We spray small and broken fields under contract and lose hours to ground rigs that cannot get in. We need a battery-powered multirotor crop-spraying drone that travels in a pickup and is worked by a crew of two.

1. Carry 20 litres (20 kg) of liquid. One person fills it from cans, so the filler's top is at most 0.85 m above level ground.
2. Spray up to 8 L/min in total. Droplet size must be changeable in flight, and wettable powders must not block it.
3. Run on the field pack we already own and charge: 14 cells, 51.8 V, 28 Ah, 8.5 kg, case 112 x 264 x 280 mm high. Its two-blade plug faces down beside one wide face, and a latch lug stands on one narrow face. Packs are swapped by hand without tools.
4. Hover for at least 8 minutes with a full tank on 80% of the charge.
5. If any one motor stops with a full tank, land under control.
6. Ready to fly, span at most 3.0 m either way. Folded by hand without tools, fit 1.2 x 1.0 m of floor and 0.9 m of height.
7. Weigh at most 38 kg with the pack and no liquid, so that two people can lift it.
8. Stand with a full tank on a 20 degree side slope, and survive a 2 g landing taken on one side.
9. Hold its height over a rolling crop, follow lines within 10 cm, and show the pilot the view ahead.
10. Withstand farm chemicals and dust, and a daily hosing down.
11. We plan 1,000 a year. Works cost should be at most US$4,000 each without the pack.

**Design reasoning**

**What the aircraft has to lift**

The dry aircraft is budgeted at 32 kg with its pack, so take-off is 52 kg. A sum of the pieces comes nearer 34 kg, so I size for 54 kg, or 530 N. A 2 g landing is then 1,060 N.

**Six rotors, because one may stop**

Four rotors are the cheapest layout. A 3.0 m span would even allow them to be about 1.4 m across, which saves power. But three remaining rotors cannot hold lift, pitch, roll and yaw together. Eight would leave more margin, but add two arms, motors and controllers to the cost. I take six: one ahead, one aft and two on each side. The check against the brief shows that these are too few.

Each rotor is 874 mm across. Hover asks 530 / 6 = 88 N of each, at an estimated 2,800 rpm. Thrust grows with speed squared, so 3,950 rpm gives 88 x (3,950 / 2,800)² = about 175 N; I use 173 N. Neighbouring tip circles stay about 75 mm apart in plan.

The side rotors lean 5 degrees about their arms. That gives 88 x sin 5° x 0.95 m = 7 N m of yaw each, on top of 3.2 N m of drag torque. Spin directions are chosen so that the two add.

**Motors and charge**

The rotors need 3.2 N m in hover and 6.5 N m at peak speed. A direct-drive outrunner rated at 3.5 N m, with a 6.5 N m peak, matches both on paper without a gearbox to seal. The hover torque is an estimate within a tenth of the rating, and the peak has no margin, so the windings' heat has to be worked out and measured before release. Its shaft runs in two sealed 12 x 24 x 6 bearings.

Hover shaft power is 3.2 N m x 293 rad/s x 6 = 5.6 kW. With losses I estimate 135 A from the pack, so 80% of 28 Ah lasts 22.4 / 135 h = 10 minutes.

**Arms that pass each other when folded**

The side arms are 678 mm from hinge to motor, and the front and rear hinges on one side are 657 mm apart. Folded in one plane, the two arms would collide. Their pivots therefore lean 13.5 degrees: front arms fold low and rear arms high, into clips 78 mm below and above the beam's middle. The end arms have no flank to lie along, so they fold down.

Peak thrust puts 173 N x 0.678 m = 117 N m on a side hinge. A plain cross pin would be quicker to lock, but 0.1 mm of play over a 50 mm joint becomes 1.4 mm at the motor. Instead a threaded collar wedges on a 7 degree cone and draws the joint tight by hand. The price is 3.5 turns on each of six collars.

The arm tube is 40 x 36 mm carbon fibre. Where it leaves the knuckle it sees 173 x 608 / 2,160 mm³ = 49 MPa. The same tubes in steel would add 5.7 kg, which takes the 34 kg sum past the 38 kg limit. Aluminium would add about 1 kg and some 3% to hover power.

**A body made of two beams and two equal ends**

A one-piece carbon tray would be light, but its hand lay-up works against the cost aim. I use two 30 x 55 x 2 mm aluminium box beams, 300 mm apart inside, closed by two identical end frames in 30% glass-filled nylon. One mould serves both ends, and each frame takes three arms. M5 bolts clamp through crush tubes onto metal inserts, so the nylon does not creep under them.

**Tank and pack either side of the middle**

The liquid's centre lies 50 mm ahead of the body's middle and the pack's 125 mm behind it: 20 x 50 = 1,000 kg mm against 8.5 x 125 = 1,063. A full tank nearly balances the pack. With an empty tank the pack alone shifts the balance 1,063 / 32 = 33 mm aft, which the rotors trim.

The tank's shoulder rests on rails on the beams, and its lower part hangs between them, which keeps the filler low. It is rotationally moulded HDPE: chemical-proof, and with a cheaper mould than blow moulding at 1,000 a year. The pack slides down between ramps to 0.4 mm of play a side, within its socket's 1 mm float, and a spring leaf catches its lug.

**Droplets from spinning discs**

Pressure nozzles tie droplet size to flow, and their small holes catch powder. Two 68 mm discs, each on its own motor, set the droplets by speed: 34 mm x 1,047 rad/s = 36 m/s at the rim at 10,000 rpm. They hang 1.33 m apart under the rear side arms. Two 5 L/min diaphragm pumps feed one disc each, through a shared suction filter and a twin flow meter.

**Legs for a slope**

With the centre of mass about 0.5 m up, vertical legs under the beams would tip at atan(165 / 500) = 18 degrees. Splaying them by 7.5 degrees puts the skids 458 mm apart and raises this to 24 degrees.

Each side is one bent 22 x 1.5 mm tube in 6061-T6. If one skid takes the 2 g landing, each leg carries 530 N. Flat ground can press on the skid as far as 137 mm inboard of the leg's outermost point, so stress in the bend is at most 530 x 137 / 464 mm³ = 156 MPa, against a yield near 240. Diagonal braces join the legs and carry the terrain radar where they cross.

**Processes at 1,000 a year**

- End frames, blades, lock collars, brace joints and most nozzle pieces are moulded in glass-filled nylon. They need draft and even walls, so thick places are cored.
- Hinge roots, knuckles, motor mounts and bells are die-cast. The mounts are used as cast; the others are machined only at seats, threads and holes.
- Beams, rails and braces are sawn from stock.
- Sheet pieces and blade clamps are laser cut. Most are needed only once or twice per aircraft, too few to pay back press tools.
- Top covers are moulded in ASA for sunlight.
- Gaskets are die-cut foam.

Motor windings and magnets, controllers, pumps, filter, radar, satellite antennas, camera and flight controller are bought.

**Leads and hoses inside the arms**

Two heavy leads in the beams join a rear and a front power board, each feeding three motors. The pack's own fuse has to pass the peak of 390 A, at which a shorted 6 mm² motor lead warms by about 25 K a second and could soon catch fire. So each motor feed has an 80 A fuse on its board. It carries the feed's 63 A peak, and blows within a second at 390 A. Supply leads and spray hoses run through the hinge roots and tubes, out of reach of crops. They pass 22 mm from the pivot, so a 102.5 degree fold asks for 22 x 1.79 = 39 mm more length. Two loose turns in each tube supply it. Rubber seals close every root.

**Assembly and service**

The beams and end frames are bolted up first, then the pack's tray, gear, pumps and rails. Hinge roots, boards and avionics follow. Finished arms hang on one pivot bolt each and plug into the boards. Covers, tank, blades and pack come last. An arm is changed by opening the covers at its end, unplugging its leads and any hose, freeing the root's seal and drawing that bolt.

**Check against the brief**

1. 20 litres: met, with 26 to the brim. Filler top: met, about 0.74 m.
2. Flow: the pumps are rated for 10 L/min in total; delivery, droplet size and powders are to be tested.
3. Pack: fits at nominal size, 112 x 264 mm in 113 x 264.8 mm, but the spread of the cases and moulded frames has yet to be set against that play; it lifts out by hand after a thumb frees the latch.
4. Hover: 10 minutes calculated, to be tested.
5. One motor stopped with a full tank: missed. An end motor is covered for thrust, at 530 / 4 = 132 N from each side rotor, but the 4.8 N m this takes is over the motors' rating and allows only a prompt landing. Without a right side motor, balance takes about 173 N from two rotors, which leaves nothing for control; with half the liquid gone this falls to about 140 N. Without a left side motor, no sharing of thrust within the motors' reach also stops the yaw, so the aircraft would spin. It needs eight rotors, with layout and motors worked out to keep control at full load when any one stops. Two more arms like these, at about 2.3 kg each, would bring the 34 kg sum to 38.6 kg, past the mass limit, so weight must be saved, and span, folded size, hover time and cost worked out again.
6. Span: met, 2.6 m. Folded: met, about 1.08 x 0.9 x 0.8 m.
7. Mass: met, at 32 kg budgeted and about 34 kg by the sum of the pieces.
8. Slope: met at 24 degrees, before sloshing. All 6 litres of air at the uphill wall would move the balance 6 x 170 / 54 = 19 mm, which still leaves atan(210 / 500) = 22.8 degrees. Landing: the leg tube holds; sockets and frame need a drop test.
9. Height, line and view: equipment fitted, to be tested.
10. Chemicals and hosing: to be tested.
11. Cost: not costed; pieces, moulds and labour must be priced against the US$4,000 before release. The shared end frame, stock beams and laser-cut sheet serve it.

Weak spots:

- The end frames' side sockets have little margin: an estimated 62 MPa against 66 along a weld line at twice peak load. First mouldings need a proof test; before that, the strength of warm, damp nylon under repeated load has to be worked out, or the sockets thickened.
- The blade roots need overspeed and start-stop tests.
- Peak current, about 390 A, is close to the socket's 400 A. Eight such motors could draw 390 x 8 / 6 = 520 A, so the flight controller must then hold the total below 400 A. With six it must do so too, as a sagging pack gives more current for the same power.
- Folded end arms clear a flat floor by only about 17 mm. The legs' give on rough roads and the ribs of the pickup's bed need checking against this.

The model that follows still has six rotors. Please don't release it for production until that change has been made.

design.py (build123d, millimetres) builds the pieces and their assembly, and ends with product, the parts list, where each made piece names the folder of its shop programs. Its other words: bodies: what moves as one, the first standing still; joins: how the copies of a body hold; joints: a tree, each at 0 in the pose drawn; stops: copies that meet at the end of a range; cables: drawn only; order: each copy with the way it comes from, and how far; show: about six seconds of the product at work; limbs: a latch, tab or flap that bends as part of its piece; carries: the load of its use; yearly: how many are made in a year; spec: the ratings, loads, sizes and flows of such a product; drives: what moves each axis; tools: tool points with their payload; balances: it walks, flies, swims or balances. Part 1 of 5:

FILE: design.py
"""Six-rotor folding crop sprayer, 20 litres. x runs aft, y to the aircraft's right, z up from the floor."""
import math
from functools import cache

from build123d import *


# ---- Arms: fore, aft, front left, front right, rear left, rear right
ARM_Z = 525
SIDE_HINGE, SIDE_SWEEP, SIDE_ARM = (328.5, 204), 13, 678
END_HINGE, END_RISE, END_ARM = (440, 528), 8, 443
FOLD_LEAN = 13.5  # of the side pivots, so that the front arms fold low and the rear arms high
MOTOR_ROLL = 5  # of the side rotors about their arms, for yaw
ROTOR_HAND = (1, -1, -1, 1, 1, -1)  # 1: anticlockwise from above
TUBE_D, TUBE_WALL, TUBE_START, TUBE_END = 40, 2, 20, 44
SIDE_FOLD, END_FOLD = 102.5, 103  # into the clips, and down onto the stop

# ---- Fold joint, along the arm from the pivot's station
PIVOT_OFFSET, PIVOT_D, PIVOT_LENGTH, WASHER_T = 11, 8, 55, 1.6  # an ISO 7379 shoulder screw
ROOT_SIZE, ROOT_CORNERS, ROOT_DRAFT = 56, (14, 20), 0.7
ROOT_BACK, ROOT_FRONT, NOSE_END, NOSE_D, NOSE_CONE = -34, 30, 41, 54, 7
POCKET_R, POCKET_SHIFT, POCKET_FLOOR, POCKET_DRAFT, SLOT_END = 24.45, 0.2, -29, 1.1, -17  # off centre, so that the open knuckle lies against its back
SPIGOT_D, SPIGOT_PLAY, SPIGOT_END, SPIGOT_BORE, SPIGOT_SCREW = 48, 0.06, -89, 38, -45
KNUCKLE_D, KNUCKLE_END, KNUCKLE_EAR, KNUCKLE_BORE = 48, 70, 12.5, 34
CHEEK_END, FRICTION_Z, FRICTION_WASHER = 28, 21, (8, 16, 3.2)  # the root squeezes both washers by a sixth: about 3.5 N m
RIVET_D, RIVET_HOLE, RIVET_HEAD, RIVET_X = 4, 4.1, 7, 34  # two rivets clock the glued tube
LOCK_PITCH, LOCK_TURNS, COLLAR_GAP = 3, 3.5, 1.5  # the cone seats while the collar is still this far off the root's shoulder
STOP_RING, DRAG_RING, DRAG_GROOVE = (44.5, 51, 1.75), (52, 2), (2.4, 4.9)  # the collar's open stop, and an O-ring that drags on the cone
COLLAR_D, COLLAR_RIM, COLLAR_LENGTH, COLLAR_HUB, COLLAR_EYES = 64, 19, 23, 54, (34, (25, 200))
COLLAR_LEVER = [(29, 1.5), (35.5, 1), (34, -22), (23, -41), (22, -58), (17, -58), (17.5, -39), (27, -19)]
LEVER_CORES = [(31.6, -3), (30.6, -9.5), (29.8, -16), (29, -22.5), (25.8, -29)]

# ---- Motor pod, from the point where the shaft meets the tube's axis
MOUNT_SPAN, MOUNT_WALL, MOUNT_GAP, MOUNT_POST = (-42, 35), 3, 0.5, (21, 25)
MOUNT_RIBS, MOUNT_TOP, MOUNT_SEAT = (-39, -7, 7, 32), 24, -10
FOOT_SPAN, FOOT_WIDTH, FOOT_Z = (-39, 11), 36, -31
BASE_D, BASE_TOP, TOWER_D, TOWER_STEP, TOWER_TOP = 76, 31, 32, (38, 39), 60
BEARING = (12, 24, 6)  # 6901, sealed on both sides
BEARING_Z = (28, 54)
STATOR_D, STATOR_HEIGHT, STATOR_TEETH, AIR_GAP = 78, 20, 24, 0.5
MAGNET_T, BACK_IRON = 1.5, 2  # the bell is aluminium, so the steel ring behind the magnets carries all their flux
MAGNET_RING_D = STATOR_D + 2 * (AIR_GAP + MAGNET_T + BACK_IRON)
BELL_D, BELL_Z, BELL_WALL, BELL_PAD, BELL_HUB, BELL_VENTS = 90, (35, 71), 3, 74, 22, (36, 72, 108, 144)
PHASE_X, PHASE_BORE, TUBE_HOLE = -28, 12, 16  # the phase leads pass through the base, and through a spigot of the mount that clocks it in the tube
BLADE_PIVOT, BLADE_BOSS, BLADE_BUSH, CLAMP_T, CLAMP_WIDTH, CLAMP_POST = 28, (26, 10), (10, 14), 4, 24, (11.5, 6)
CLAMP_GAP, BLADE_WASHER, BLADE_LAND = 12, (10.5, 18, 1), 18  # the sleeves between the clamps leave each wave washer 1 +-0.3
BLADE_Z = BELL_PAD + CLAMP_T + BLADE_WASHER[2] + BLADE_BOSS[1] / 2
BLADE_RISE, RISE_SPAN = 3, (16, 76)  # the root lifts the blade over its boss, so that its pull works against the thrust's moment
BLADE_FOLD = (-120, 120)  # as far as the posts between the clamps
# from the pivot: station, leading edge, trailing edge, pitch angle, thickness
BLADE_ROWS = [(5, 11.5, -11.5, 0, 8.5), (24, 14.5, -14.5, 3, 10), (48, 17, -23, 14, 7.2), (76, 24, -39, 20, 5.3), (108, 27, -47, 19, 5.1), (150, 26, -41, 16, 4.7),
              (200, 22, -34, 13, 4.2), (255, 18, -27, 10.5, 3.6), (310, 14, -21, 8.5, 3), (365, 10, -15, 7, 2.4), (409, 2, -10, 6, 1.8)]
LENS_D, LENS_SPAN, LENS_RIBS = 45, (36, 57), 8
ESC_SPAN, ESC_WIDTH, ESC_Z, ESC_SLOT = (-162, -48), 42, (14, 50), (28, 14)  # the slot in the tube passes an XT90 plug
SADDLE_X, SADDLE_LENGTH, SADDLE_POST, SADDLE_TAPER = -124, 44, (10, 25), 8
WHIP_X, WHIP_LENGTH = -301, 145

# ---- Nozzle, from the point where its axis meets the tube's
NOZZLE_X = -206
BRACKET_WIDTH, BRACKET_Z, BRACKET_DEPTH, BRACKET_SCREWS = 52, (-70, 30), 23.5, ((12, 24.5), (16.4, -41))
BRACKET_SEAMS = (0, -33)
DROP_D, DROP_WALL, DROP_Z = 22, 1.5, (-206, -28)
PEG_D, PEG_Z = 4, -54
HOUSING_D, HOUSING_Z, HOUSING_CONE, HOUSING_SCREW = 54, (-273, -182), -198, -266
HOUSING_FLUTES, HOUSING_FLUTE_Z, CAN_STEP = (-60, 60), -226, -305
VALVE_X, VALVE_D, VALVE_Z, SLEEVE_Z = 37, 12, (-264, -185), (-259, -222)
CAN_D, CAN_FLOOR, CAN_END, DISC_MOTOR = 38, -320, -338, (28, 42, 19)
INLET_Z, INLET_SLOPE = -331, 20
DISC_D, DISC_Z, DISC_VANES = 68, -350, 12
BOX_SPAN, BOX_WIDTH, BOX_Z, BOX_POSTS, BOX_HOSE = (-179, 47), 68, (-50, -14), (-14, SADDLE_X), -152
HOSE_X = -162  # where the hose leaves the tube's underside

# ---- Body; the nose end is given, the tail end is the same turned round
BEAM_Y, BEAM_W, BEAM_H, BEAM_WALL, BOX_CORNER = 150, 30, 55, 2, 1.5  # corner radii are so many walls
BEAM_END, BEAM_MITRE = 288.9, 5.5  # the end frames close the mitred ends
DECK_TOP, DECK_BOTTOM = ARM_Z + BEAM_H / 2, ARM_Z - BEAM_H / 2
FRAME_X, FRAME_LUG, FRAME_WALL, FRAME_DECK, FRAME_DRAFT = 210, 187, 4, 2.4, 0.6
FRAME_EDGE = [(-287.8, BEAM_Y), (-290.5, 178.4), (-349, 164.9), (-374, 108), (-380, 0)]
FRAME_RIB, FRAME_COVE = 3.5, 0.8  # a larger radius where ribs and deck cross would leave voids there
GEAR_X, GEAR_BOLTS, INNER_SCREW_X, BOLT_Z = 211, (197, 225), 268, 18
INSERT_D, INSERT_BODY, INSERT_FLANGE, BOLT_HOLE = 8, 3.9, (14, 3.1), 5.3  # flanged M5 inserts reach through the nylon, so that the bolts clamp metal on metal
TRUNK_HOLE = (-246, -14, 18)
COVER_POSTS, COVER_POST_Z = ((-247, 120), (-338, 62)), 598
SHELL_POSTS, SHELL_POST_Z = ((-236, 100), (-304, 48)), 503
BOARD_X, BOARD_SIZE, BOARD_HOLES, BOARD_Z, BOARD_T = -256, (64, 170), (24, 66), 495, 2
PLATE_X, PLATE_SIZE, PLATE_HOLES, PLATE_Z = -272, (96, 170), (32, 74), 555
MOTOR_PLUGS, TERMINAL_Y, AUX_PLUGS = (-36, 0, 36), 66, ((20, 36), (20, 12), (20, -12), (20, -36))
SIGNAL_X, SIGNAL_PLUGS, SIGNAL_INPUT, SIGNAL_PLUG_TOP = 27.5, (-24, 0, 24), (-24, -51), 15  # four more signal plugs stand beside the small outlets
XT90_PINS, TERMINAL_PINS = (11, 6.2), (6, 2.54, 1.5)  # pitch and hole; rows, pitch and hole
FUSE_X, FUSE_SIZE = -15, (11, 20, 11)  # one beside each motor plug
SOCKET_SCREWS = (38, 538)
GASKET_T, GASKET_GAP, SKIN = 3, 2, 2.5  # the posts hold the covers so that they squeeze the foam by a third
COVE, RIB_COVE = 1.2, 0.8  # radii in the mouldings' inside corners, and at the roots of their ribs
RIM_Z = DECK_TOP + GASKET_GAP
# A facet is a point on it, and the bearing and the elevation of its outward normal; each is mirrored to the left side.
SKIRT = [((-250, 178, RIM_Z), 90, 3), ((-293, 177.3, RIM_Z), 103, 3)]
NOSE_FACETS = SKIRT + [((-FRAME_X, 0, RIM_Z), 0, 14), ((-402, 0, RIM_Z), 175, 4), ((-391, 120, RIM_Z), 140, 4), ((-399, 0, 589), 175, 40), ((-386, 122, 588), 140, 42),
                       ((-384, 0, 607), 178, 71), ((-228, 175, 610), 110, 57), ((0, 0, 628), 0, 90)]
TAIL_FACETS = SKIRT + [((-FRAME_X - 1.8, 0, RIM_Z), 0, 0.6), ((-380, 0, RIM_Z), 177, 8), ((-374, 108, RIM_Z), 156, 8), ((-211, 175, 611), 96, 58), ((-372, 0, 596), 180, 52),
                       ((-352, 150, 594), 150, 50), ((-211, 0, 628), 180, 83)]
VISOR_Z, VISOR_X, VISOR_PANEL = 587, -351, (100, 84, 562)
TOWER_AT, TOWER_SIZE, TOWER_Z, ANTENNA_Z = (-335, 136), 42, 660, 719
SINK_AT, SINK_SIZE, SINK_FINS, SINK_Z = (-276, 68), (88, 38, 10), 6, 627
FLANK_PANEL = [(-322, RIM_Z), (-310, 591, 8), (-235, 608, 4), (-222, RIM_Z)]
TAIL_SCOOP = [((0, 0, 616), 0, -90), ((-232, 0, 616), 180, -40), ((-211, 70, 616), 90, -50), ((-150, 0, 0), 0, 0), ((0, 0, 660), 0, 90)]  # room for the hand behind the battery
TAIL_NOTCH = (136, 594)
GATE_TAB, GATE_Y = (12, 2.5, 1.5), (0, 154)  # width, height and reach past the gasket; its place on the nose and on the tail cover
SHELL_Z = 425
SHELL_FACETS = [((-250, 170, DECK_BOTTOM), 90, -15), ((-293, 176, DECK_BOTTOM), 103, -14), ((-211, 0, DECK_BOTTOM), 0, -8), ((-211, 126, DECK_BOTTOM), 45, -10),
                ((-379, 0, DECK_BOTTOM), 177, -8), ((-373, 108, DECK_BOTTOM), 156, -20), ((-376, 0, 480), 177, -38), ((0, 0, SHELL_Z), 0, -90)]
SHELL_SCOOP = [((-348, 0, 474), 0, 28), ((-348, 0, 474), 0, 80), ((-340, 102, 474), 80, 4), ((-450, 0, 0), 180, 0), ((0, 0, 380), 0, -90)]
SHELL_CHANNEL = [((0, 0, 433), 0, 90), ((0, 60, 433), 90, 50), ((-150, 0, 0), 0, 0), ((-450, 0, 0), 180, 0), ((0, 0, 380), 0, -90), ((0, 110, 0), 90, 0)]
SHELL_RIM, SHELL_BAND, SHELL_RIBS = DECK_BOTTOM - GASKET_GAP, 482, (-28, -10, 10, 28)
SHELL_HOLES, SHELL_DRAIN = (78, 456, 22), (-270, 96, 3)
CLIP_AT, CLIP_BORE, CLIP_D, CLIP_WIDTH, CLIP_TIP, CLIP_FACE, CLIP_SCREW = (220, 78), 44, 58, 20, 236, 195, 17
CAMERA_SIZE = (26, 44, 30)

# ---- Landing gear
GEAR_D, GEAR_WALL, GEAR_BEND = 22, 1.5, 55
GEAR_SPLAY, GEAR_RAKE, GEAR_TOP = 7.5, 15, 494
SKID_HUMP, SKID_RAMP = (110, 18), 182
SLEEVE_D, SLEEVE_LENGTH, SLEEVE_SCREW, PAD_SIZE = 29, 42, 33, (42, 8)
LEDGE_LEAN = 6  # of the bevels on the ledge under the beam, along which the die parts
BRACE_D, BRACE_WALL, BRACE_Z, BRACE_START, BRACE_END = 15, 1.5, 150, 21, 16
TEE_LENGTH, TEE_STUB, TEE_SCREW, TEE_CHEEKS = 56, 42, 31, (7.65, 11.3)
TEE_PLAY, TEE_RIVET = 0.35, 5  # room for paint and glue
HUB_REACH, HUB_SCREWS = 48, (24, 16)
RADAR_D, RADAR_Z = 84, (57, 134)

# ---- Tank (20 litres, 26 to the brim), pumps and battery
TANK_WALL, TANK_EDGE, RAIL_SIZE, RAIL_WALL, RAIL_SPAN, RAIL_BEVEL, RAIL_SCREWS = 3, 9, 20, 1.5, (-130, 40), 45, (-100, -20)
TANK_SCREW_X, TANK_POCKET = -60, (34, 14, 121)  # a screw through each rail stands in a pocket under the tank's shoulder
KEY_SPAN, KEY_Y, KEY_HEIGHT, KEY_SCREWS = (-192, -150), (112, 172), 16, (-182, -160)  # only the chin passes between the keys
TANK_SEAT, TANK_FLOOR = DECK_TOP + RAIL_SIZE, 238
TANK_TOP = [((0, 0, TANK_SEAT), 0, -90), ((0, 173, 0), 90, 0), ((-203, 0, 0), 180, 0), ((-203, 138, 0), 134, 0), ((60, 0, 0), 0, 0), ((0, 0, 680), 0, 90),
            ((-203, 0, 648), 180, 66), ((-160, 173, 637), 107, 56), ((10, 173, 672), 70, 58), ((-167, 173, 617), 107, -14)]
TANK_WELL = [((0, 0, 620), 0, 90), ((0, 136, 0), 90, 0), ((-142, 0, 0), 180, 0), ((-142, 110, 0), 127, 0), ((52, 0, 0), 0, 0), ((18, 136, 0), 53, 0),
             ((0, 0, TANK_FLOOR), 0, -90), ((0, 60, TANK_FLOOR), 90, -78), ((0, 136, 271), 90, -42), ((-142, 0, 276), 180, -63), ((52, 0, 280), 0, -38)]
TANK_CHIN = [((0, 0, 610), 0, 90), ((0, 102, 0), 90, 0), ((-196, 0, 0), 180, 0), ((-60, 0, 0), 0, 0), ((-196, 0, 465), 180, -35), ((0, 0, 340), 0, -90)]
NECK_AT, NECK_TILT, NECK_SIZE, NECK_R, NECK_MOUTH = (-54, 120, 712), 16, (156, 122), 18, (128, 94)
NECK_GUSSET = [((62, 0, 710), 180, 34), ((0, 0, 712), 0, 90), ((90, 0, 0), 0, 0), ((0, 56, 0), 90, 0), ((0, 0, 650), 0, -90)]  # on the neck's high side; its x runs across the aircraft
FILLER_SKIRT, FILLER_TOP, LID_TOP, LID_PIN, LID_PIN_D, LID_OPEN, LATCH_OPEN = 11, 1.8, 15, (70, 6), 3, 190.5, 6  # the lid falls right back
OUTLET_X, OUTLET_D, OUTLET_Z, COCK_D = -42, 20, 227, 44
FILTER_Z, FILTER_D, FILTER_SPAN, FILTER_SCREW = 207, 54, (22, 72), 11
PUMP_AT, PUMP_SPAN, PUMP_SCREWS, HANGER_Z, HANGER_WIDTH = (52, 222), (34, 126), (46, (62, 94)), 252, 224
HANGER_BOLTS, METER_Z, METER_SCREW = (80, 380), 300, 24
BATTERY_X, BATTERY_SIZE, BATTERY_Z = 125, (112, 264, 256), 356
CRADLE_GAP, SHEET, CRADLE_LEDGE, CRADLE_FLANGE, CRADLE_SCREW = 117, 2, 44, 26, (15, 12)
CRADLE_TOP, CRADLE_GUIDE = (502, 546), (372, 492, 132.6)
CRADLE_LIP = (60, 116, 550, 14, 25)  # from y, to y, root, length and flare
GUIDE_Y, GUIDE_Z, GUIDE_RIBS, GUIDE_SCREW = 132.4, (499, 523, 561), (19, 28), (8, 512)  # the ribs funnel the pack to 0.4 a side
CATCH_Y, CATCH_T, CATCH_WIDTH, CATCH_Z, CATCH_TAB, CATCH_OPEN = 136, 0.8, 30, (506, 596), (24, 35), 4.5  # the battery's latch, on the right
PACK_LUG = (14, 4, 568, 584)  # width, reach past the latch's face, foot and top


# ================================================================ helpers
def tan(a):
    return math.tan(math.radians(a))


def sin(a):
    return math.sin(math.radians(a))


def cos(a):
    return math.cos(math.radians(a))


def both(points):
    """Each point (x, y) and its mirror image across y = 0."""
    return [(x, s * y) for x, y in points for s in (1, -1)]


def corners(x, y, cx=0):
    return both([(cx + x, y), (cx - x, y)])


def closed(half):
    """A whole outline from its half on +y."""
    return half + [(x, -y) for x, y in reversed(half) if y]


def outline(points, radius=0):
    """A polygon; a point's third number, or radius, rounds that corner."""
    area = sum(a[0] * b[1] - b[0] * a[1] for a, b in zip(points, points[1:] + points[:1]))
    with BuildSketch() as sketch:
        Polygon(*[p[:2] for p in (points if area > 0 else points[::-1])], align=None)
        for p in points:
            if r := p[2] if len(p) > 2 else radius:
                fillet(sketch.vertices().sort_by_distance((*p[:2], 0))[0], r)
    return sketch.sketch


def oblong(x0, x1, y0, y1, radius=0):
    return outline([(x0, y0), (x1, y0), (x1, y1), (x0, y1)], radius)


def tapered(sketch, z0, z1, draft=0, plane=Plane.XY):
    """The sketch drawn from z0 to z1 along the plane's normal; it narrows by the draft on the way."""
    with BuildPart() as part:
        extrude(sketch, abs(z1 - z0), taper=draft)
        if z1 < z0:
            mirror(about=Plane.XY, mode=Mode.REPLACE)
    return plane.offset(z0).location * part.part


def ridged(sketch, low, high, draft, plane=Plane.XY, mid=0):
    """The sketch drawn both ways from a parting line, with draft."""
    return tapered(sketch, mid, high, draft, plane) + tapered(sketch, mid, low, draft, plane)


def rod(d, a, b, draft=0):
    """A round bar from a to b, d across at a; it narrows by the draft."""
    a, b = Vector(a), Vector(b)
    length, plane = (b - a).length, Plane(a, z_dir=b - a)
    return Solid.make_cone(d / 2, d / 2 - length * tan(draft), length, plane) if draft else Solid.make_cylinder(d / 2, length, plane)


def post(d, x, y, z0, z1, draft=0):
    return rod(d, (x, y, z0), (x, y, z1), draft)


def slab(x0, x1, y0, y1, z0, z1):
    return Solid.make_box(abs(x1 - x0), abs(y1 - y0), abs(z1 - z0), Plane((min(x0, x1), min(y0, y1), min(z0, z1))))


def turned(profile):
    """A solid of revolution about z from points (radius, z)."""
    with BuildPart() as part:
        revolve(Plane.XZ * outline(profile), Axis.Z)
    return part.part


def footed(d, a, b, draft, radius):
    """A boss from a to b, d across at a, where a radius blends it into its floor."""
    r, length = d / 2, (Vector(b) - Vector(a)).length
    return Plane(a, z_dir=Vector(b) - Vector(a)).location * turned([(0, -0.5), (r + radius + 0.2, -0.5), (r + radius + 0.2, 0), (r, 0, radius), (r - length * tan(draft), length), (0, length)])


def inside_corners(part):
    """The edges along which two faces meet in a sharp inside corner."""
    normals = {}
    for face in part.faces():
        for edge in face.edges():
            normals.setdefault(edge, []).append(face.normal_at(edge @ 0.5))
    return [edge for edge, (a, *b) in normals.items() if b and a.get_angle(b[0]) > 3 and part.is_inside(edge @ 0.5 + (a - b[0]).normalized() * 0.1)]


def bores(holes):
    """The room of holes (mouth, direction, diameter, depth, ...); a tapped hole stands at its major diameter, a blind one ends in the drill's point, and a sunk one names its countersink."""
    rooms = []
    for at, along, d, depth, *kind in holes:
        floor = Vector(at) + Vector(along).normalized() * depth
        rooms.append(Plane(floor, z_dir=-Vector(along)).location * Rot(0, 0, 90) * turned([(0, -d / 2 / tan(59)), (d / 2, 0), (d / 2, depth), (0, depth)]) if kind == ["blind"] else rod(d, at, floor))
        if "sunk" in kind:
            rooms[-1] += rod(kind[1], at, Vector(at) + Vector(along).normalized() * (kind[1] - d + 1) / 2, 45)
    return rooms


def faceted(facets, edge, inset=0):
    """A convex body with rounded edges, its skin moved in by inset."""
    with BuildPart() as body:
        Box(2400, 2400, 2400)
        for (x, y, z), bearing, elevation in facets:
            for s in (1, -1) if abs(sin(bearing)) > 1e-6 else (1,):
                normal = Vector(cos(elevation) * cos(bearing), s * cos(elevation) * sin(bearing), sin(elevation))
                split(bisect_by=Plane(Vector(x, s * y, z) - normal * edge, z_dir=normal), keep=Keep.BOTTOM)
        offset(amount=edge - inset, kind=Kind.ARC)
    return body.part


def facing(at, way):
    """The place of a screw whose head bears at a point and looks along way."""
    return Plane(at, z_dir=way).location


ALONG_X = Plane.YZ.location
TURNED_ROUND = Rot(0, 0, 180)
ENDS = [Location(), TURNED_ROUND]
UP, DOWN = (0, 0, 1), (0, 0, -1)
CUT, KEEP = Mode.SUBTRACT, Mode.INTERSECT


def hinge_frame(i):
    """x along arm i from its pivot's station, z along the pivot; the arm folds toward -y."""
    if i < 2:
        s = (-1, 1)[i]
        at, out, fold = (s * END_HINGE[0], 0, END_HINGE[1]), Vector(s * cos(END_RISE), 0, sin(END_RISE)), Vector(s * sin(END_RISE), 0, -cos(END_RISE))
    else:
        sx, sy = (-1, 1)[i > 3], (-1, 1)[i % 2]
        at, out = (sx * SIDE_HINGE[0], sy * SIDE_HINGE[1], ARM_Z), Vector(sx * sin(SIDE_SWEEP), sy * cos(SIDE_SWEEP), 0)
        fold = Vector(-sx * cos(SIDE_SWEEP), sy * sin(SIDE_SWEEP), 0) * cos(FOLD_LEAN) + Vector(0, 0, sx * sin(FOLD_LEAN))
    return Plane(at, x_dir=out, z_dir=fold.cross(out))


def level_frame(i):
    """The hinge's frame rolled about the arm until z points up."""
    h = hinge_frame(i)
    return Plane(h.origin, x_dir=h.x_dir, z_dir=h.x_dir.cross(Vector(UP).cross(h.x_dir))).location


ARMS = range(6)
ARM_LENGTH = [END_ARM] * 2 + [SIDE_ARM] * 4
HINGES = [hinge_frame(i).location for i in ARMS]
LEVELS = [level_frame(i) for i in ARMS]
PODS = [LEVELS[i] * Pos(ARM_LENGTH[i], 0, 0) * Rot(MOTOR_ROLL * (0, 0, -1, 1, 1, -1)[i], 0, 0) for i in ARMS]
ROTORS = [pod * Rot(0, 0, 90) for pod in PODS]
NOZZLES = [level * Pos(SIDE_ARM + NOZZLE_X, 0, 0) for level in LEVELS[4:]]
SOCKETS = [Pos(0, 0, -ARM_Z) * LEVELS[i] for i in (0, 2, 3)]
NECK = Pos(*NECK_AT) * Rot(-NECK_TILT, 0, 0)
FILLER = NECK * TURNED_ROUND  # the hinge lies on the high side, and the lid opens away from whoever pours
LEG_Y = BEAM_Y + BEAM_W / 2
LEG_WAY = Vector(sin(GEAR_RAKE), cos(GEAR_RAKE) * sin(GEAR_SPLAY), -cos(GEAR_RAKE) * cos(GEAR_SPLAY))


def leg_point(z, sx=1, sy=1):
    """Where a leg's axis passes the height z."""
    p = Vector(GEAR_X, LEG_Y, DECK_BOTTOM) + LEG_WAY * ((z - DECK_BOTTOM) / LEG_WAY.Z)
    return Vector(sx * p.X, sy * p.Y, p.Z)


def leg_frame(sx, sy, z):
    """x up the leg, y toward its brace."""
    up, inward = -Vector(sx * LEG_WAY.X, sy * LEG_WAY.Y, LEG_WAY.Z), -Vector(sx * BRACE_WAY.X, sy * BRACE_WAY.Y, 0)
    return Plane(leg_point(z, sx, sy), x_dir=up, z_dir=up.cross(inward)).location


QUARTERS = [(-1, -1), (1, -1), (1, 1), (-1, 1)]
BRACE_WAY = Vector(*tuple(leg_point(BRACE_Z))[:2], 0)
BRACE_ANGLE = math.degrees(math.atan2(BRACE_WAY.Y, BRACE_WAY.X))
TEE_ANGLE = LEG_WAY.get_angle(BRACE_WAY)


# ================================================================ fold joint
ROOT_HOLES = [((0, -PIVOT_OFFSET, 30), DOWN, PIVOT_D, 60, "ream")] + [
    ((SPIGOT_SCREW, 25 * cos(a), 25 * sin(a)), (0, -cos(a), -sin(a)), 4, 8, "tap") for b in (0, 90 - FOLD_LEAN, 90 + FOLD_LEAN) for a in (b, b + 180)]


@cache
def make_hinge_root(machined=True):
    h, (slot_r, back_r), r = ROOT_SIZE / 2, ROOT_CORNERS, POCKET_R
    with BuildSketch() as pocket:
        Circle(r)
        add(outline([(0, -r), (0, r), (-r, r, slot_r - 3), (-r, -r, slot_r - 3)]))
    with BuildPart() as root:
        add(tapered(outline([(-h, -h, slot_r), (h, -h, back_r), (h, h, back_r), (-h, h, slot_r)]), ROOT_BACK, ROOT_FRONT, ROOT_DRAFT, Plane.YZ))
        add(rod(NOSE_D, (ROOT_FRONT, 0, 0), (NOSE_END, 0, 0), NOSE_CONE))  # the collar wedges on this cone, and draws the knuckle into the pocket
        add(rod(SPIGOT_D - SPIGOT_PLAY, (ROOT_BACK, 0, 0), (SPIGOT_END, 0, 0)) if machined else rod(SPIGOT_D + 1.5, (ROOT_BACK, 0, 0), (SPIGOT_END, 0, 0), 0.6))
        chamfer(root.edges().group_by(Axis.X)[0], 0.8 if machined else 0.3)
        add(tapered(Pos(-POCKET_SHIFT, 0) * pocket.sketch, NOSE_END, POCKET_FLOOR, POCKET_DRAFT, Plane.YZ), mode=CUT)
        add(tapered(oblong(-2 * r, -5, -r, r), NOSE_END, SLOT_END, POCKET_DRAFT, Plane.YZ), mode=CUT)  # the arm swings out through this slot
        add(tapered(oblong(-2 * r, -2, -2 * r, 2 * r), NOSE_END, ROOT_FRONT, 3, Plane.YZ), mode=CUT)
        add(rod(SPIGOT_BORE, (POCKET_FLOOR, 0, 0), (SPIGOT_END, 0, 0), -POCKET_DRAFT), mode=CUT)  # cable way
        if machined:
            add(bores(ROOT_HOLES), mode=CUT)
    return root.part


COLLAR_X = ROOT_FRONT + COLLAR_GAP
STOP_X = COLLAR_X + COLLAR_LENGTH + LOCK_TURNS * LOCK_PITCH
STOP_GROOVE = (STOP_X, STOP_X + STOP_RING[2] + 0.1)
KNUCKLE_HOLES = [((0, -PIVOT_OFFSET, KNUCKLE_D / 2), DOWN, PIVOT_D + 0.03, KNUCKLE_D, "ream")]
KNUCKLE_HOLES += [((RIVET_X, 0, s * KNUCKLE_D / 2), (0, 0, -s), RIVET_HOLE, 6, "sunk", RIVET_HEAD + 0.6) for s in (1, -1)]


def knuckle_body(front, parting=CHEEK_END):
    """front: the profile from the parting line round to the tube's shoulder."""
    r, back, pad = KNUCKLE_D / 2, -KNUCKLE_EAR, FRICTION_WASHER[1] / 2
    flat, cheek = (FRICTION_Z + x * tan(0.6) for x in (back, parting))
    tail = [(KNUCKLE_BORE / 2, TUBE_START), (KNUCKLE_BORE / 2 + 0.6, back), (r + (back - CHEEK_END) * tan(POCKET_DRAFT), back), (r, parting)]
    with BuildSketch() as plan:
        add(oblong(0, 2 * KNUCKLE_END, -KNUCKLE_D, KNUCKLE_D))
        with Locations((0, -PIVOT_OFFSET)):
            Circle(KNUCKLE_EAR - 0.5)  # two ears round the pivot
    with BuildPart() as body:
        add(tapered(oblong(-PIVOT_OFFSET - pad, -PIVOT_OFFSET + 5, -cheek, cheek, 1), parting, back, 0.6, Plane.YZ))  # flat cheeks for the friction washers
        add(rod(KNUCKLE_D - 4, (back, 0, 0), (parting, 0, 0)), mode=CUT)
        add(ALONG_X * turned(tail + front))
        add([tapered(oblong(-KNUCKLE_D, pad + 1 - PIVOT_OFFSET, *sorted((s * flat, s * KNUCKLE_D))), back, pad + 1, 0.6, Plane.YZ) for s in (1, -1)], mode=CUT)
        extrude(plan.sketch, KNUCKLE_D, both=True, mode=KEEP)
    return body.part


@cache
def make_knuckle():
    r, seat, groove, (x0, x1) = KNUCKLE_D / 2, TUBE_D / 2 + 0.1, STOP_RING[0] / 2, STOP_GROOVE
    with BuildPart() as knuckle:
        add(knuckle_body([(r, x0), (groove, x0), (groove, x1), (r, x1), (r, KNUCKLE_END - 2), (r - 2, KNUCKLE_END), (seat + 0.5, KNUCKLE_END), (seat, KNUCKLE_END - 0.5), (seat, TUBE_START)]))
        add(bores(KNUCKLE_HOLES), mode=CUT)
    return knuckle.part


COLLAR_STEP = NOSE_END - ROOT_FRONT
EYE_PLACES = [(COLLAR_EYES[0] * cos(a), COLLAR_EYES[0] * sin(a)) for a in COLLAR_EYES[1]]


def collar_body(lever, bore, grooved=True):
    """bore: the threaded part of the profile, from the front face back."""
    r, hub, cone = COLLAR_D / 2, COLLAR_HUB / 2, lambda z: (NOSE_D / 2 - (COLLAR_GAP + z) * tan(NOSE_CONE), z)
    with BuildPart() as collar:
        add(turned([(cone(0)[0] + 0.6, 0), (r, 0), (r - 0.8, COLLAR_RIM - 1), (r - 1.4, COLLAR_RIM), (hub + 2.4, COLLAR_RIM), (hub + 2.1, COLLAR_STEP + 3), (hub + 0.2, COLLAR_STEP + 3),
                    (hub, COLLAR_LENGTH - 1), (hub - 1, COLLAR_LENGTH), *bore, cone(COLLAR_STEP), cone(0.6)]))
        add([post(10.5, x, y, 0, COLLAR_STEP - 3, 1) for x, y in EYE_PLACES])  # thumb lugs
        add([post(6.5, x, y, COLLAR_RIM, 0, 1) for x, y in EYE_PLACES], mode=CUT)
        if grooved:
            add(post(DRAG_RING[0] + 2 * DRAG_RING[1], 0, 0, *DRAG_GROOVE), mode=CUT)
        if lever:
            add(tapered(outline(COLLAR_LEVER), 0, COLLAR_STEP - 1, 1))
            add([post(4, x, y, 0, COLLAR_STEP - 3, 1) for x, y in LEVER_CORES], mode=CUT)
    return collar.part


@cache
def make_collar():
    return collar_body(False, [(KNUCKLE_D / 2, COLLAR_LENGTH), (KNUCKLE_D / 2, COLLAR_STEP)])


@cache
def make_lever_collar():
    return collar_body(True, [(KNUCKLE_D / 2, COLLAR_LENGTH), (KNUCKLE_D / 2, COLLAR_STEP)])


@cache
def make_arm_tube(i):
    """The tube of arm i. Its holes set the roll of the motor and of the nozzle against the pivot."""
    on_pod = PODS[i].inverse()
    with BuildPart() as tube:
        with BuildSketch(Plane.YZ.offset(TUBE_END)):
            Circle(TUBE_D / 2)
            Circle(TUBE_D / 2 - TUBE_WALL, mode=CUT)
        extrude(amount=TUBE_START - ARM_LENGTH[i] - TUBE_END)
        chamfer(tube.faces().sort_by(Axis.X)[-1].outer_wire().edges(), 0.5)  # clears the radius in the lens
        with BuildSketch():
            with Locations((SADDLE_X, 0)):
                SlotOverall(*ESC_SLOT)
            with Locations((PHASE_X, 0)):
                Circle(TUBE_HOLE / 2)
        extrude(amount=TUBE_D, mode=CUT)
        add(on_pod * HINGES[i] * post(RIVET_HOLE, RIVET_X, 0, -TUBE_D, TUBE_D), mode=CUT)
        if i in (2, 3):
            add(post(6.1, WHIP_X, 0, 0, -TUBE_D), mode=CUT)
        if i > 3:
            add(post(TUBE_HOLE, HOSE_X, 0, 0, -TUBE_D), mode=CUT)
            add([on_pod * NOZZLES[i - 4] * hole for hole in (post(TUBE_HOLE, 0, 0, -PEG_D, -TUBE_D), rod(PEG_D, (0, -TUBE_D, 0), (0, TUBE_D, 0)))], mode=CUT)
    return tube.part


# ================================================================ motor pod
def half_sleeve(span, wall, way):
    """Half a tube round the arm, above (1) or below (-1) its axis."""
    return rod(TUBE_D + 2 * wall, (span[0] - 1, 0, 0), (span[1] + 1, 0, 0)) & tapered(oblong(*span, -TUBE_D, TUBE_D), way * MOUNT_GAP, way * TUBE_D, 1.5)


def mount_half(way, height):
    x, y = MOUNT_POST
    with BuildPart() as half:
        add(half_sleeve(MOUNT_SPAN, MOUNT_WALL, way))
        for rib in MOUNT_RIBS:
            add(half_sleeve((rib - 2, rib + 2), MOUNT_WALL + 3, way) & slab(-60, 60, -40, 40, 1.5 - MOUNT_TOP, MOUNT_TOP - 1.5))
        add(tapered(oblong(-x - 12, x + 12, -y - 3, y + 3, 3), way * MOUNT_GAP, way * 4, 2))  # flange
        for px, py in corners(x, y):
            add(post(11, px, py, way * MOUNT_GAP, height, 1.5))
    return half.part


def arm_room():
    return rod(TUBE_D, (-400, 0, 0), (100, 0, 0))


PHASE_SPIGOT, PHASE_SLEEVE = TUBE_D / 2 - TUBE_WALL - 2.5, (11, 12.4, 17)


@cache
def make_upper_mount():
    x, y = MOUNT_POST
    with BuildPart() as mount:
        add(mount_half(1, MOUNT_TOP))
        for px in (x, -x):
            add(tapered(oblong(px - 2, px + 2, -y, y), MOUNT_GAP, MOUNT_TOP, 1.5))  # walls that carry the motor
        add(post(TUBE_HOLE + 2, PHASE_X, 0, MOUNT_GAP, MOUNT_TOP, 1.5))
        add(post(BEARING[1] - 0.15, 0, 0, MOUNT_TOP + 2, MOUNT_GAP, -1))  # centres the motor by its bearing's bore
        add([post(BEARING[1] - 3.4, 0, 0, MOUNT_TOP + 2, MOUNT_TOP - 0.8, 2), arm_room()], mode=CUT)
        add(post(TUBE_HOLE - 0.05, PHASE_X, 0, TUBE_D / 2, PHASE_SPIGOT, 1))
        add(post(PHASE_BORE, PHASE_X, 0, MOUNT_TOP, PHASE_SPIGOT, -1.5), mode=CUT)
        add([post(4.5, px, py, MOUNT_TOP, 0, -1.5) for px, py in corners(x, y)], mode=CUT)
    return mount.part


@cache
def make_lower_mount():
    (x0, x1), w, top = FOOT_SPAN, FOOT_WIDTH / 2, -TUBE_D / 4
    with BuildPart() as mount:
        add(mount_half(-1, MOUNT_SEAT))
        with BuildPart():  # the foot
            add(tapered(oblong(x0, x1, -w, w, 4), top, FOOT_Z, 1.5))
            add(tapered(oblong(x0 + 2.6, x1 - 2.6, 2.6 - w, w - 2.6, 2.5), FOOT_Z, top, 2), mode=CUT)
            add(post(8.5, BOX_POSTS[0], 0, top, FOOT_Z, 2))
        add(arm_room(), mode=CUT)
        add([post(4.5, px, py, MOUNT_SEAT, 0, -2.5) for px, py in corners(*MOUNT_POST)], mode=CUT)
        add(post(2.7, BOX_POSTS[0], 0, FOOT_Z, FOOT_Z + 8.5, 1.5), mode=CUT)
    return mount.part


BASE_HOLES = [((x, y, BASE_TOP), DOWN, 4, BASE_TOP - MOUNT_TOP, "tap") for x, y in corners(*MOUNT_POST)]
BASE_VENTS = [(PHASE_X * cos(a), PHASE_X * sin(a)) for a in (0, 90, 180, 270)]
SEAT_R, SEAT_Z = BEARING[1] / 2 - 0.005, (BEARING_Z[0] + BEARING[2], BEARING_Z[1])  # 24 M7
BASE_PROFILE = [(SEAT_R + 0.5, MOUNT_TOP), (BASE_D / 2, MOUNT_TOP), (BASE_D / 2 - 0.3, BASE_TOP - 1), (BASE_D / 2 - 1.3, BASE_TOP), (TOWER_STEP[0] / 2 + 0.3, BASE_TOP), (TOWER_STEP[0] / 2, TOWER_STEP[1]),
                (TOWER_D / 2, TOWER_STEP[1]), (TOWER_D / 2, TOWER_TOP - 0.5), (TOWER_D / 2 - 0.5, TOWER_TOP), (SEAT_R + 0.5, TOWER_TOP), (SEAT_R, TOWER_TOP - 0.5), (SEAT_R, SEAT_Z[1]),
                (SEAT_R - 1.5, SEAT_Z[1]), (SEAT_R - 1.5, SEAT_Z[0]), (SEAT_R, SEAT_Z[0]), (SEAT_R, MOUNT_TOP + 0.5)]


def base_body(profile):
    with BuildPart() as base:
        add(turned(profile))
        add([post(PHASE_BORE + 0.7, x, y, BASE_TOP, MOUNT_TOP - 1, 3) for x, y in BASE_VENTS], mode=CUT)  # for cooling air and the phase leads
    return base.part


@cache
def make_motor_base():
    with BuildPart() as base:
        add(base_body(BASE_PROFILE))
        add(bores(BASE_HOLES), mode=CUT)
    return base.part


BELL_ROOF, MAGNET_Z = BELL_Z[1] - BELL_WALL, (TOWER_STEP[1] - 1, TOWER_STEP[1] + STATOR_HEIGHT + 1)
BELL_BOSS_Z = BELL_PAD - 10
BELL_HOLES = [((x, 0, BELL_PAD), DOWN, 6, BELL_PAD - BELL_BOSS_Z, "tap") for x in (BLADE_PIVOT, -BLADE_PIVOT)]
BELL_SEAT = [(MAGNET_RING_D / 2 + 0.03, MAGNET_Z[1]), (MAGNET_RING_D / 2 + 0.03, BELL_Z[0] + 0.5), (MAGNET_RING_D / 2 + 0.53, BELL_Z[0])]
BELL_BORE = [(BEARING[0] / 2, BELL_PAD), (BEARING[0] / 2, TOWER_TOP), (BEARING[0] / 2 + 1.8, TOWER_TOP)]


def bell_body(seat, bore):
    r = BELL_D / 2
    with BuildPart() as bell:
        add(turned([(r, BELL_Z[0]), (r - 0.5, BELL_Z[1] - 1.5), (r - 2, BELL_Z[1]), (BELL_HUB / 2, BELL_Z[1]), (BELL_HUB / 2 - 1.2, BELL_PAD), *bore, (BELL_HUB / 2 - 2, BELL_ROOF - 2), (BELL_HUB / 2, BELL_ROOF),
                    (r - 4, BELL_ROOF), (r - 3.4, MAGNET_Z[1]), *seat]))
        for x in (BLADE_PIVOT, -BLADE_PIVOT):
            add(post(13, x, 0, BELL_ROOF, BELL_PAD, 2))
            add(post(13, x, 0, BELL_ROOF, BELL_BOSS_Z, 3))
        for a in BELL_VENTS:
            for s in (1, -1):
                add(post(13, s * BLADE_PIVOT * cos(a), s * BLADE_PIVOT * sin(a), BELL_ROOF, BELL_Z[1], 3), mode=CUT)
    return bell.part


@cache
def make_motor_bell():
    with BuildPart() as bell:
        add(bell_body(BELL_SEAT, BELL_BORE))
        add(bores(BELL_HOLES), mode=CUT)
    return bell.part


SHAFT_R, SHAFT_PRESS, SHAFT_HEAD, SHAFT_END = BEARING[0] / 2 + 0.003, 0.017, (16, 2.5), BEARING_Z[0] - 3.4  # 12 k5, and 0.04 tight in the bell
SHIM_T = 0.3  # picked from 0.1 to 0.5 to take up the end play
GROOVE_R, GROOVE_Z = 5.75, (BEARING_Z[0] - SHIM_T - 1.1, BEARING_Z[0] - SHIM_T)  # for a DIN 471 circlip, 12 x 1
SHAFT_PROFILE = [(0, SHAFT_END), (SHAFT_R - 0.5, SHAFT_END), (SHAFT_R, SHAFT_END + 0.5), (SHAFT_R, GROOVE_Z[0]), (GROOVE_R, GROOVE_Z[0]), (GROOVE_R, GROOVE_Z[1]), (SHAFT_R, GROOVE_Z[1]),
                 (SHAFT_R, TOWER_TOP), (SHAFT_R + SHAFT_PRESS, TOWER_TOP + 1), (SHAFT_R + SHAFT_PRESS, BELL_PAD), (SHAFT_HEAD[0] / 2 - 0.1, BELL_PAD), (SHAFT_HEAD[0] / 2 - 0.1, BELL_PAD + SHAFT_HEAD[1]), (0, BELL_PAD + SHAFT_HEAD[1])]


@cache
def make_motor_shaft():
    with BuildPart() as shaft:
        revolve(Plane.XZ * outline(SHAFT_PROFILE), Axis.Z)
    return shaft.part


CLAMP_EYES = (SHAFT_HEAD[0], SHAFT_HEAD[0] - 4)  # the shaft's head centres the lower clamp
LOWER_CLAMP_HOLES, UPPER_CLAMP_HOLES = ([((s * x, 0, CLAMP_T), DOWN, d, CLAMP_T, *kind) for x, d, *kind in ((BLADE_PIVOT, 6.1), (CLAMP_POST[0], *screw_hole)) for s in (1, -1)] for screw_hole in ((3, "tap"), (3.2,)))


def blade_clamp(eye, holes=()):
    with BuildPart() as clamp:
        with BuildSketch():
            SlotCenterToCenter(2 * BLADE_PIVOT, CLAMP_WIDTH)
            Circle(eye / 2, mode=CUT)
        extrude(amount=CLAMP_T)
        if holes:
            add(bores(holes), mode=CUT)
    return clamp.part


@cache
def make_lower_clamp():
    return blade_clamp(CLAMP_EYES[0], LOWER_CLAMP_HOLES)


@cache
def make_upper_clamp():
    return blade_clamp(CLAMP_EYES[1], UPPER_CLAMP_HOLES)


FOIL = [(0, 0), (0.04, 0.42), (0.14, 0.82), (0.32, 1), (0.55, 0.83), (0.8, 0.42), (1, 0)]  # share of the chord, share of the thickness
SHANK = [(0, 0), (0.05, 0.7), (0.2, 0.96), (0.5, 1), (0.8, 0.96), (0.95, 0.7), (1, 0)]  # the root's full section carries the pull and the flap moment
SHANK_END, BOSS_RIM = 24, 9  # the boss's faces slope from the washers' lands to its rim, so that the shank leaves them without a step
FLUTES = [(7.5, 0), (0, 1.5), (-7.7, 5)]  # they core the root from below: place across it, and the angle at which the floor runs out
FLUTE_SPAN, FLUTE_WIDTH, FLUTE_FLOOR, FLUTE_R, FLUTE_DRAFT = (10, 80), 2.8, 2.4, 1, 1
RELIEF_R, RELIEF_PLAY = 8, 0.4  # a round relief on each side clears the post when the blade is folded
FOIL_LAND, FOIL_CAMBER = 0.9, 0.035
GATE_FLAT = 0.3  # a wide gate is cut off flush with this flat


def foil_line(row, hand, side):
    """Points of a blade's section from nose to tail: its back (1), its face (-1) or its camber line (0)."""
    x, nose, tail, pitch, thick = row
    section = SHANK if x <= SHANK_END else FOIL
    rise = BLADE_RISE * min(max(x - RISE_SPAN[0], 0) / (RISE_SPAN[1] - RISE_SPAN[0]), 1)
    camber = FOIL_CAMBER * (nose - tail) * min(pitch / 6, 1)
    return [Vector(x, hand * (y := nose + f * (tail - nose)), rise + y * tan(pitch) + camber * (4 * f * (1 - f) - 0.7) + side * (FOIL_LAND + t * (thick - FOIL_LAND)) / 2) for f, t in section]


def flute():
    """Runs along x from the origin, and hangs down from its floor."""
    length = FLUTE_SPAN[1] - FLUTE_SPAN[0]
    with BuildPart() as part:
        with BuildSketch(Pos(length / 2, 0)):
            SlotOverall(length, FLUTE_WIDTH)
        extrude(amount=-BLADE_BOSS[1], taper=-FLUTE_DRAFT)
        fillet(part.edges().group_by(Axis.Z)[-1], FLUTE_R)
    return part.part

def blade(hand):
    """Moulded round its bush. Blades are weighed and paired within 0.1 g, and each bell is spun and balanced with putty"""
    sections = []
    for row in BLADE_ROWS:
        back, face = foil_line(row, hand, 1), foil_line(row, hand, -1)
        sections.append(Face(Wire([Edge.make_spline(back), Edge.make_line(back[-1], face[-1]), Edge.make_spline(face[::-1]), Edge.make_line(face[0], back[0])])))
    (d, t), land, rim = BLADE_BOSS, BLADE_LAND / 2, BOSS_RIM / 2
    reach, fold = BLADE_PIVOT - CLAMP_POST[0], BLADE_FOLD[1]
    relief = turned(closed([(RELIEF_R, 0), (RELIEF_R + 0.2, t), (0, t)]))
    with BuildPart() as part:
        loft(sections)
        wing = split(bisect_by=Plane.YZ.offset(d), mode=Mode.PRIVATE)
        split(bisect_by=Plane.YZ.offset(d), keep=Keep.BOTTOM)
        add(turned(closed([(d / 2, 0), (d / 2 - 0.1, rim), (land, t / 2), (0, t / 2)])))
        Cylinder(BLADE_BUSH[1] / 2, 2 * t, mode=CUT)
        add([Pos(-reach * cos(fold), s * (reach * sin(fold) - CLAMP_POST[1] / 2 - RELIEF_PLAY + RELIEF_R)) * relief for s in (1, -1)], mode=CUT)
        add(wing)
        add([Pos(FLUTE_SPAN[0], hand * y, FLUTE_FLOOR) * Rot(0, fall, 0) * flute() for y, fall in FLUTES], mode=CUT)
        add(slab(GATE_FLAT - d / 2, -d, -d, d, -t, t), mode=CUT)
    return part.part


@cache
def make_ccw_blade():
    return blade(1)


@cache
def make_cw_blade():
    return blade(-1)


@cache
def make_lens():
    r, seat, (x0, x1) = LENS_D / 2, TUBE_D / 2 + 0.1, LENS_SPAN
    with BuildPart() as lens:
        add(turned([(seat + 0.1, x0), (r, x0), (r - 0.3, TUBE_END + 2), (r - 2, x1 - 5), (r - 7, x1), (r - 12, x1), (r - 13, x1 - 1), (0, x1 - 1),
                    (0, x1 - 3), (r - 8, x1 - 2.4, 2), (r - 4.2, x1 - 6, 2), (seat - 1.2, TUBE_END), (seat, TUBE_END, 0.6)]))
        rib = turned([(r - 1, x0), (r + 0.4, x0), (r + 0.2, TUBE_END + 2.5), (r - 1.2, x1 - 4.6), (r - 6, x1 - 0.2), (r - 7.5, x1 - 0.4), (r - 2.8, x1 - 5.4), (r - 1.2, TUBE_END + 2)]) & tapered(oblong(0, LENS_D, -1.1, 1.1), x0, x1, 1)
        with PolarLocations(0, LENS_RIBS, 180 / LENS_RIBS):
            add(rib)
    return lens.part


@cache
def make_esc_saddle():
    half, (x, y), top, r = SADDLE_LENGTH / 2, SADDLE_POST, ESC_Z[0] - MOUNT_GAP, TUBE_D / 2
    with BuildPart() as saddle:
        with BuildSketch(Plane.YZ):
            Circle(r + 3)
            add(outline([(-r - 3, 0), (r + 3, 0), (r + 3.3, top), (-r - 3.3, top)]))
        extrude(amount=half + 1, both=True)
        add(tapered(oblong(-half, half, -2 * r, 2 * r), top, -2 * r, SADDLE_TAPER), mode=KEEP)
        for px, py in corners(x, y):
            add(post(8, px, py, top, -4, 1))
        for px in (-x - 2, x + 2):
            add(tapered(oblong(px - 1.3, px + 1.3, -14, 14), -12, FOOT_Z + 2, 1))  # guard ribs
        add(post(7.5, 0, 0, -r, FOOT_Z, 1))
        add(arm_room(), mode=CUT)
        add(tapered(oblong(-2 * half, 2 * half, -r - top * tan(1), r + top * tan(1)), top, 0, 1), mode=CUT)
        add([post(2.5, px, py, top, -1.5, 0.5) for px, py in corners(x, y)] + [post(2.5, 0, 0, FOOT_Z, FOOT_Z + 8.5, 0.5)], mode=CUT)
    return saddle.part


# ================================================================ nozzle
BRACKET_PLANE = Plane((0, 0, 0), x_dir=(1, 0, 0), z_dir=(0, -1, 0))


def bracket_outline(inset):
    w, (z0, z1) = BRACKET_WIDTH / 2 - inset, BRACKET_Z
    return outline([(-w, z0 + inset, w - 3), (w, z0 + inset, w - 3), (w, z1 - inset, 12 - inset), (-w, z1 - inset, 12 - inset)])


@cache
def make_nozzle_bracket():
    """One of two equal halves: its screws pass on +x, and bite into the other half's bosses on -x."""
    gap, deep, pegs = MOUNT_GAP / 2, BRACKET_DEPTH, ((DROP_D / 2, PEG_Z), (TUBE_D / 2, 0))
    with BuildPart() as half:
        add(tapered(bracket_outline(0), gap, deep, 1.5, BRACKET_PLANE))
        add(tapered(bracket_outline(SKIN), gap, deep - SKIN, 1.5, BRACKET_PLANE), mode=CUT)
        add(tapered(oblong(1 - BRACKET_WIDTH / 2, BRACKET_WIDTH / 2 - 1, DROP_Z[1] - 3.4, DROP_Z[1] - 1), deep - 1, gap, 1, BRACKET_PLANE))
        add([rod(d, (s * x, 1 - deep, z), (s * x, -gap, z), 0.5) for x, z in BRACKET_SCREWS for s, d in ((1, 9.6), (-1, 7))])
        add([rod(PEG_D + 2.4, (0, 1 - deep, z), (0, 1 - r, z), 1) for r, z in pegs])
        fillet(inside_corners(half.part), RIB_COVE)
        for x, z in BRACKET_SCREWS:
            add([rod(6.6, (x, -deep, z), (x, -3, z), 0.7), rod(3.2, (x, -4, z), (x, 0, z)), rod(2.5, (-x, 0, z), (-x, SKIN - deep, z), 0.5)], mode=CUT)
        add([arm_room(), post(DROP_D, 0, 0, DROP_Z[1], DROP_Z[0])], mode=CUT)
        add([rod(PEG_D - 0.1, (0, -r, z), (0, SKIN - r, z), 1) for r, z in pegs])  # one carries the drop tube by its cross hole, the other sets the nozzle plumb on the arm
        add([tapered(oblong(-BRACKET_WIDTH, BRACKET_WIDTH, z - 0.5, z + 0.5), deep, deep - 0.5, 10, BRACKET_PLANE) for z in BRACKET_SEAMS], mode=CUT)
    return half.part


DROP_HOLES = [((0, DROP_D / 2, PEG_Z), (0, -1, 0), PEG_D, DROP_D)]


@cache
def make_drop_tube():
    with BuildPart() as tube:
        with BuildSketch(Plane.XY.offset(DROP_Z[0])):
            Circle(DROP_D / 2)
            Circle(DROP_D / 2 - DROP_WALL, mode=CUT)
        extrude(amount=DROP_Z[1] - DROP_Z[0])
        add(bores(DROP_HOLES), mode=CUT)
    return tube.part


HOUSING_HOLES = [((0, s * (HOUSING_D / 2 + 1), HOUSING_SCREW), (0, -s, 0), 3.2, 5) for s in (1, -1)] + [((VALVE_X, 0, SLEEVE_Z[1]), DOWN, VALVE_D + 0.2, SLEEVE_Z[1] - SLEEVE_Z[0])]
CAN_HOLES = [((0, s * HOUSING_D / 2, HOUSING_SCREW), (0, -s, 0), 3, 10, "tap") for s in (1, -1)] + [
    ((CAN_D / 2 + 2, 0, INLET_Z + 3 * tan(INLET_SLOPE)), (-cos(INLET_SLOPE), 0, -sin(INLET_SLOPE)), 7.1, 9)]


@cache
def make_nozzle_housing(drilled=True):
    r, (z0, z1), seat = HOUSING_D / 2, HOUSING_Z, DROP_D / 2 + 0.05
    with BuildPart() as housing:
        add(turned([(r - SKIN, z0), (r - 0.15, z0), (r, SLEEVE_Z[0]), (r - 0.9, SLEEVE_Z[0] + 1), (r - 1.6, HOUSING_CONE), (seat + 2.6, z1), (seat + 0.25, z1), (seat, DROP_Z[0]), (seat - 3, DROP_Z[0]), (seat - 3, DROP_Z[0] - 2),
                    (seat + 2, DROP_Z[0] - 2), (seat + 2.4, z1 - 4, RIB_COVE), (r - 3.9, HOUSING_CONE - 1, COVE), (r - SKIN - 0.65, z0 + 13), (r - SKIN - 0.12, z0 + 12)]))
        add(tapered(oblong(r - 2.5, VALVE_X, -1.4, 1.4), *SLEEVE_Z, 0.6))
        add(post(VALVE_D + 5, VALVE_X, 0, *SLEEVE_Z, 0.6))  # holds the valve
        fillet([edge for edge in inside_corners(housing.part) if edge.bounding_box().size.Z > SKIN], 0.6)
        add([Rot(0, 0, a) * tapered(oblong(r - 2.6, r + 2, -2, 2), z1, HOUSING_FLUTE_Z, 0.6) for a in HOUSING_FLUTES], mode=CUT)
        add(post(VALVE_D - 1, VALVE_X, 0, *SLEEVE_Z, -0.6), mode=CUT)
        if drilled:
            add(bores(HOUSING_HOLES), mode=CUT)
    return housing.part


@cache
def make_motor_can(drilled=True):
    """Aluminium: the motor's face lies on its floor in heat paste, and the rotor's wash cools its wall."""
    r, lip, z = CAN_D / 2, HOUSING_D / 2 - SKIN - 0.1, HOUSING_Z[0]
    with BuildPart() as can:
        add(turned([(4, CAN_FLOOR), (r - 3, CAN_FLOOR), (r - 2.4, z), (lip - 3.4, z), (lip - 3.2, z + 11), (lip - 0.6, z + 11), (lip - 0.12, z + 10.5), (lip, z), (HOUSING_D / 2, z), (HOUSING_D / 2, z - SKIN),
                    (r + 0.5, z - SKIN), (r, CAN_STEP), (r - 0.5, CAN_STEP - 0.5), (r - 1, CAN_END), (r - 2.9, CAN_END), (r - 3.3, CAN_FLOOR - SKIN), (4, CAN_FLOOR - SKIN)]))
        add([tapered(oblong(-3, 3, *sorted((s * (r - 1.8), s * (lip - 2)))), z, z + 11, 1) for s in (1, -1)])  # bosses for the housing's screws
        add(slab(GATE_FLAT - HOUSING_D / 2, -HOUSING_D, -r, r, z, z - SKIN), mode=CUT)
        with Locations(*[(0, s * DISC_MOTOR[2] / 2, CAN_FLOOR) for s in (1, -1)]):
            Cylinder(1.7, 3 * SKIN, mode=CUT)
        if drilled:
            add(bores(CAN_HOLES), mode=CUT)
    return can.part


DISC_HUB_Z, DISC_NUT_Z, DISC_EYE, DISC_FLAT = CAN_FLOOR - 13, DISC_Z + 5, 15, 2  # the shaft drives by a flat
DISC_CONE = [(DISC_EYE, CAN_END - 3.5), (23, CAN_END - 3.5), (DISC_D / 2 - 2, DISC_Z + 2)]  # the underside of the disc's cover


@cache
def make_spray_disc():
    r = DISC_D / 2
    with BuildPart() as disc:
        add(turned([(2.5, DISC_NUT_Z), (7, DISC_NUT_Z), (7.2, DISC_Z - 2), (r - 1, DISC_Z - 2), (r, DISC_Z - 0.8), (r, DISC_Z), (9.6, DISC_Z), (9.2, DISC_NUT_Z + 2), (5.5, DISC_NUT_Z + 3),
                    (5.2, DISC_HUB_Z), (2.62, DISC_HUB_Z)]))
        vane = tapered(oblong(DISC_EYE + 1, r - 2.5, -0.9, 0.9), DISC_Z, CAN_END, 1) & turned([(DISC_EYE, DISC_Z), *DISC_CONE, (r - 2, DISC_Z)])
        with PolarLocations(0, DISC_VANES):
            add(vane)
        fillet(inside_corners(disc.part), RIB_COVE)
        add(tapered(oblong(DISC_FLAT + 0.05, 3.5, -2.5, 2.5), DISC_NUT_Z, DISC_HUB_Z, 0.6))
    return disc.part


@cache
def make_disc_cover():
    with BuildPart() as cover:
        revolve(Plane.XZ * outline(DISC_CONE + [(DISC_CONE[2][0], DISC_CONE[2][1] + 2.2), (DISC_CONE[1][0] + 0.6, CAN_END - 1.8), (DISC_EYE, CAN_END - 1.8)]), Axis.Z)
    return cover.part


@cache
def make_hose_box():
    (x0, x1), w, (z0, z1), wall = BOX_SPAN, BOX_WIDTH / 2, BOX_Z, 2
    with BuildPart() as box:
        add(tapered(oblong(x0, x1, -w, w, 11), z1, z0, 3))
        fillet(box.edges().group_by(Axis.Z)[0], 7)
        with BuildPart(mode=CUT) as room:
            add(tapered(oblong(x0 + wall, x1 - wall, wall - w, w - wall, 11 - wall), z1, z0 + wall, 3))
            fillet(room.edges().group_by(Axis.Z)[0], 7 - wall)
        for x in BOX_POSTS:
            add(post(12, x, 0, z0 + 1, FOOT_Z, 2))
            add([post(8, x, 0, z0, FOOT_Z - SKIN, 2), post(3.2, x, 0, z0, FOOT_Z)], mode=CUT)
        add([rod(TUBE_D + 1, (x0 - 1, 0, 0), (0, 0, 0)), rod(LENS_D + 1, (0, 0, 0), (x1 + 1, 0, 0)), post(10, BOX_HOSE, 0, z0, z0 + wall)], mode=CUT)
    return box.part


# ================================================================ frame
FRAME_HOLES = [((-x, s * (BEAM_Y + 1), z), (0, -s, 0), INSERT_D, 7) for x in (*GEAR_BOLTS, INNER_SCREW_X) for z in (BOLT_Z, -BOLT_Z) for s in (1, -1)]
FRAME_HOLES += [((TRUNK_HOLE[0], s * (BEAM_Y + 1), TRUNK_HOLE[1]), (0, -s, 0), TRUNK_HOLE[2], 7) for s in (1, -1)]
FRAME_HOLES += [((1 - FRAME_X, s * SOCKET_SCREWS[0], SOCKET_SCREWS[1] - ARM_Z), (-1, 0, 0), INSERT_D, 7) for s in (1, -1)]
FRAME_HOLES += [(tuple((at * Pos(SPIGOT_SCREW, 0, s * (BEAM_H / 2 + 0.5))).position), tuple(Plane(at).z_dir * -s), 4.3, 6) for at in SOCKETS for s in (1, -1)]
SOCKET_END, SOCKET_WIDTH, SOCKET_D, SOCKET_CROWN, WINDOW = SPIGOT_END - 1, 55, 56, 68, (28, 18)
SOCKET_BAYS = ((-60, -53), (-72, -64.5), (-85.5, -76.5))  # the inner half is ribbed, and bored in line
SOCKET_HOOP = 3  # a rib at the screws that closes each side socket's ring across its core windows
WALL_COVE = 8
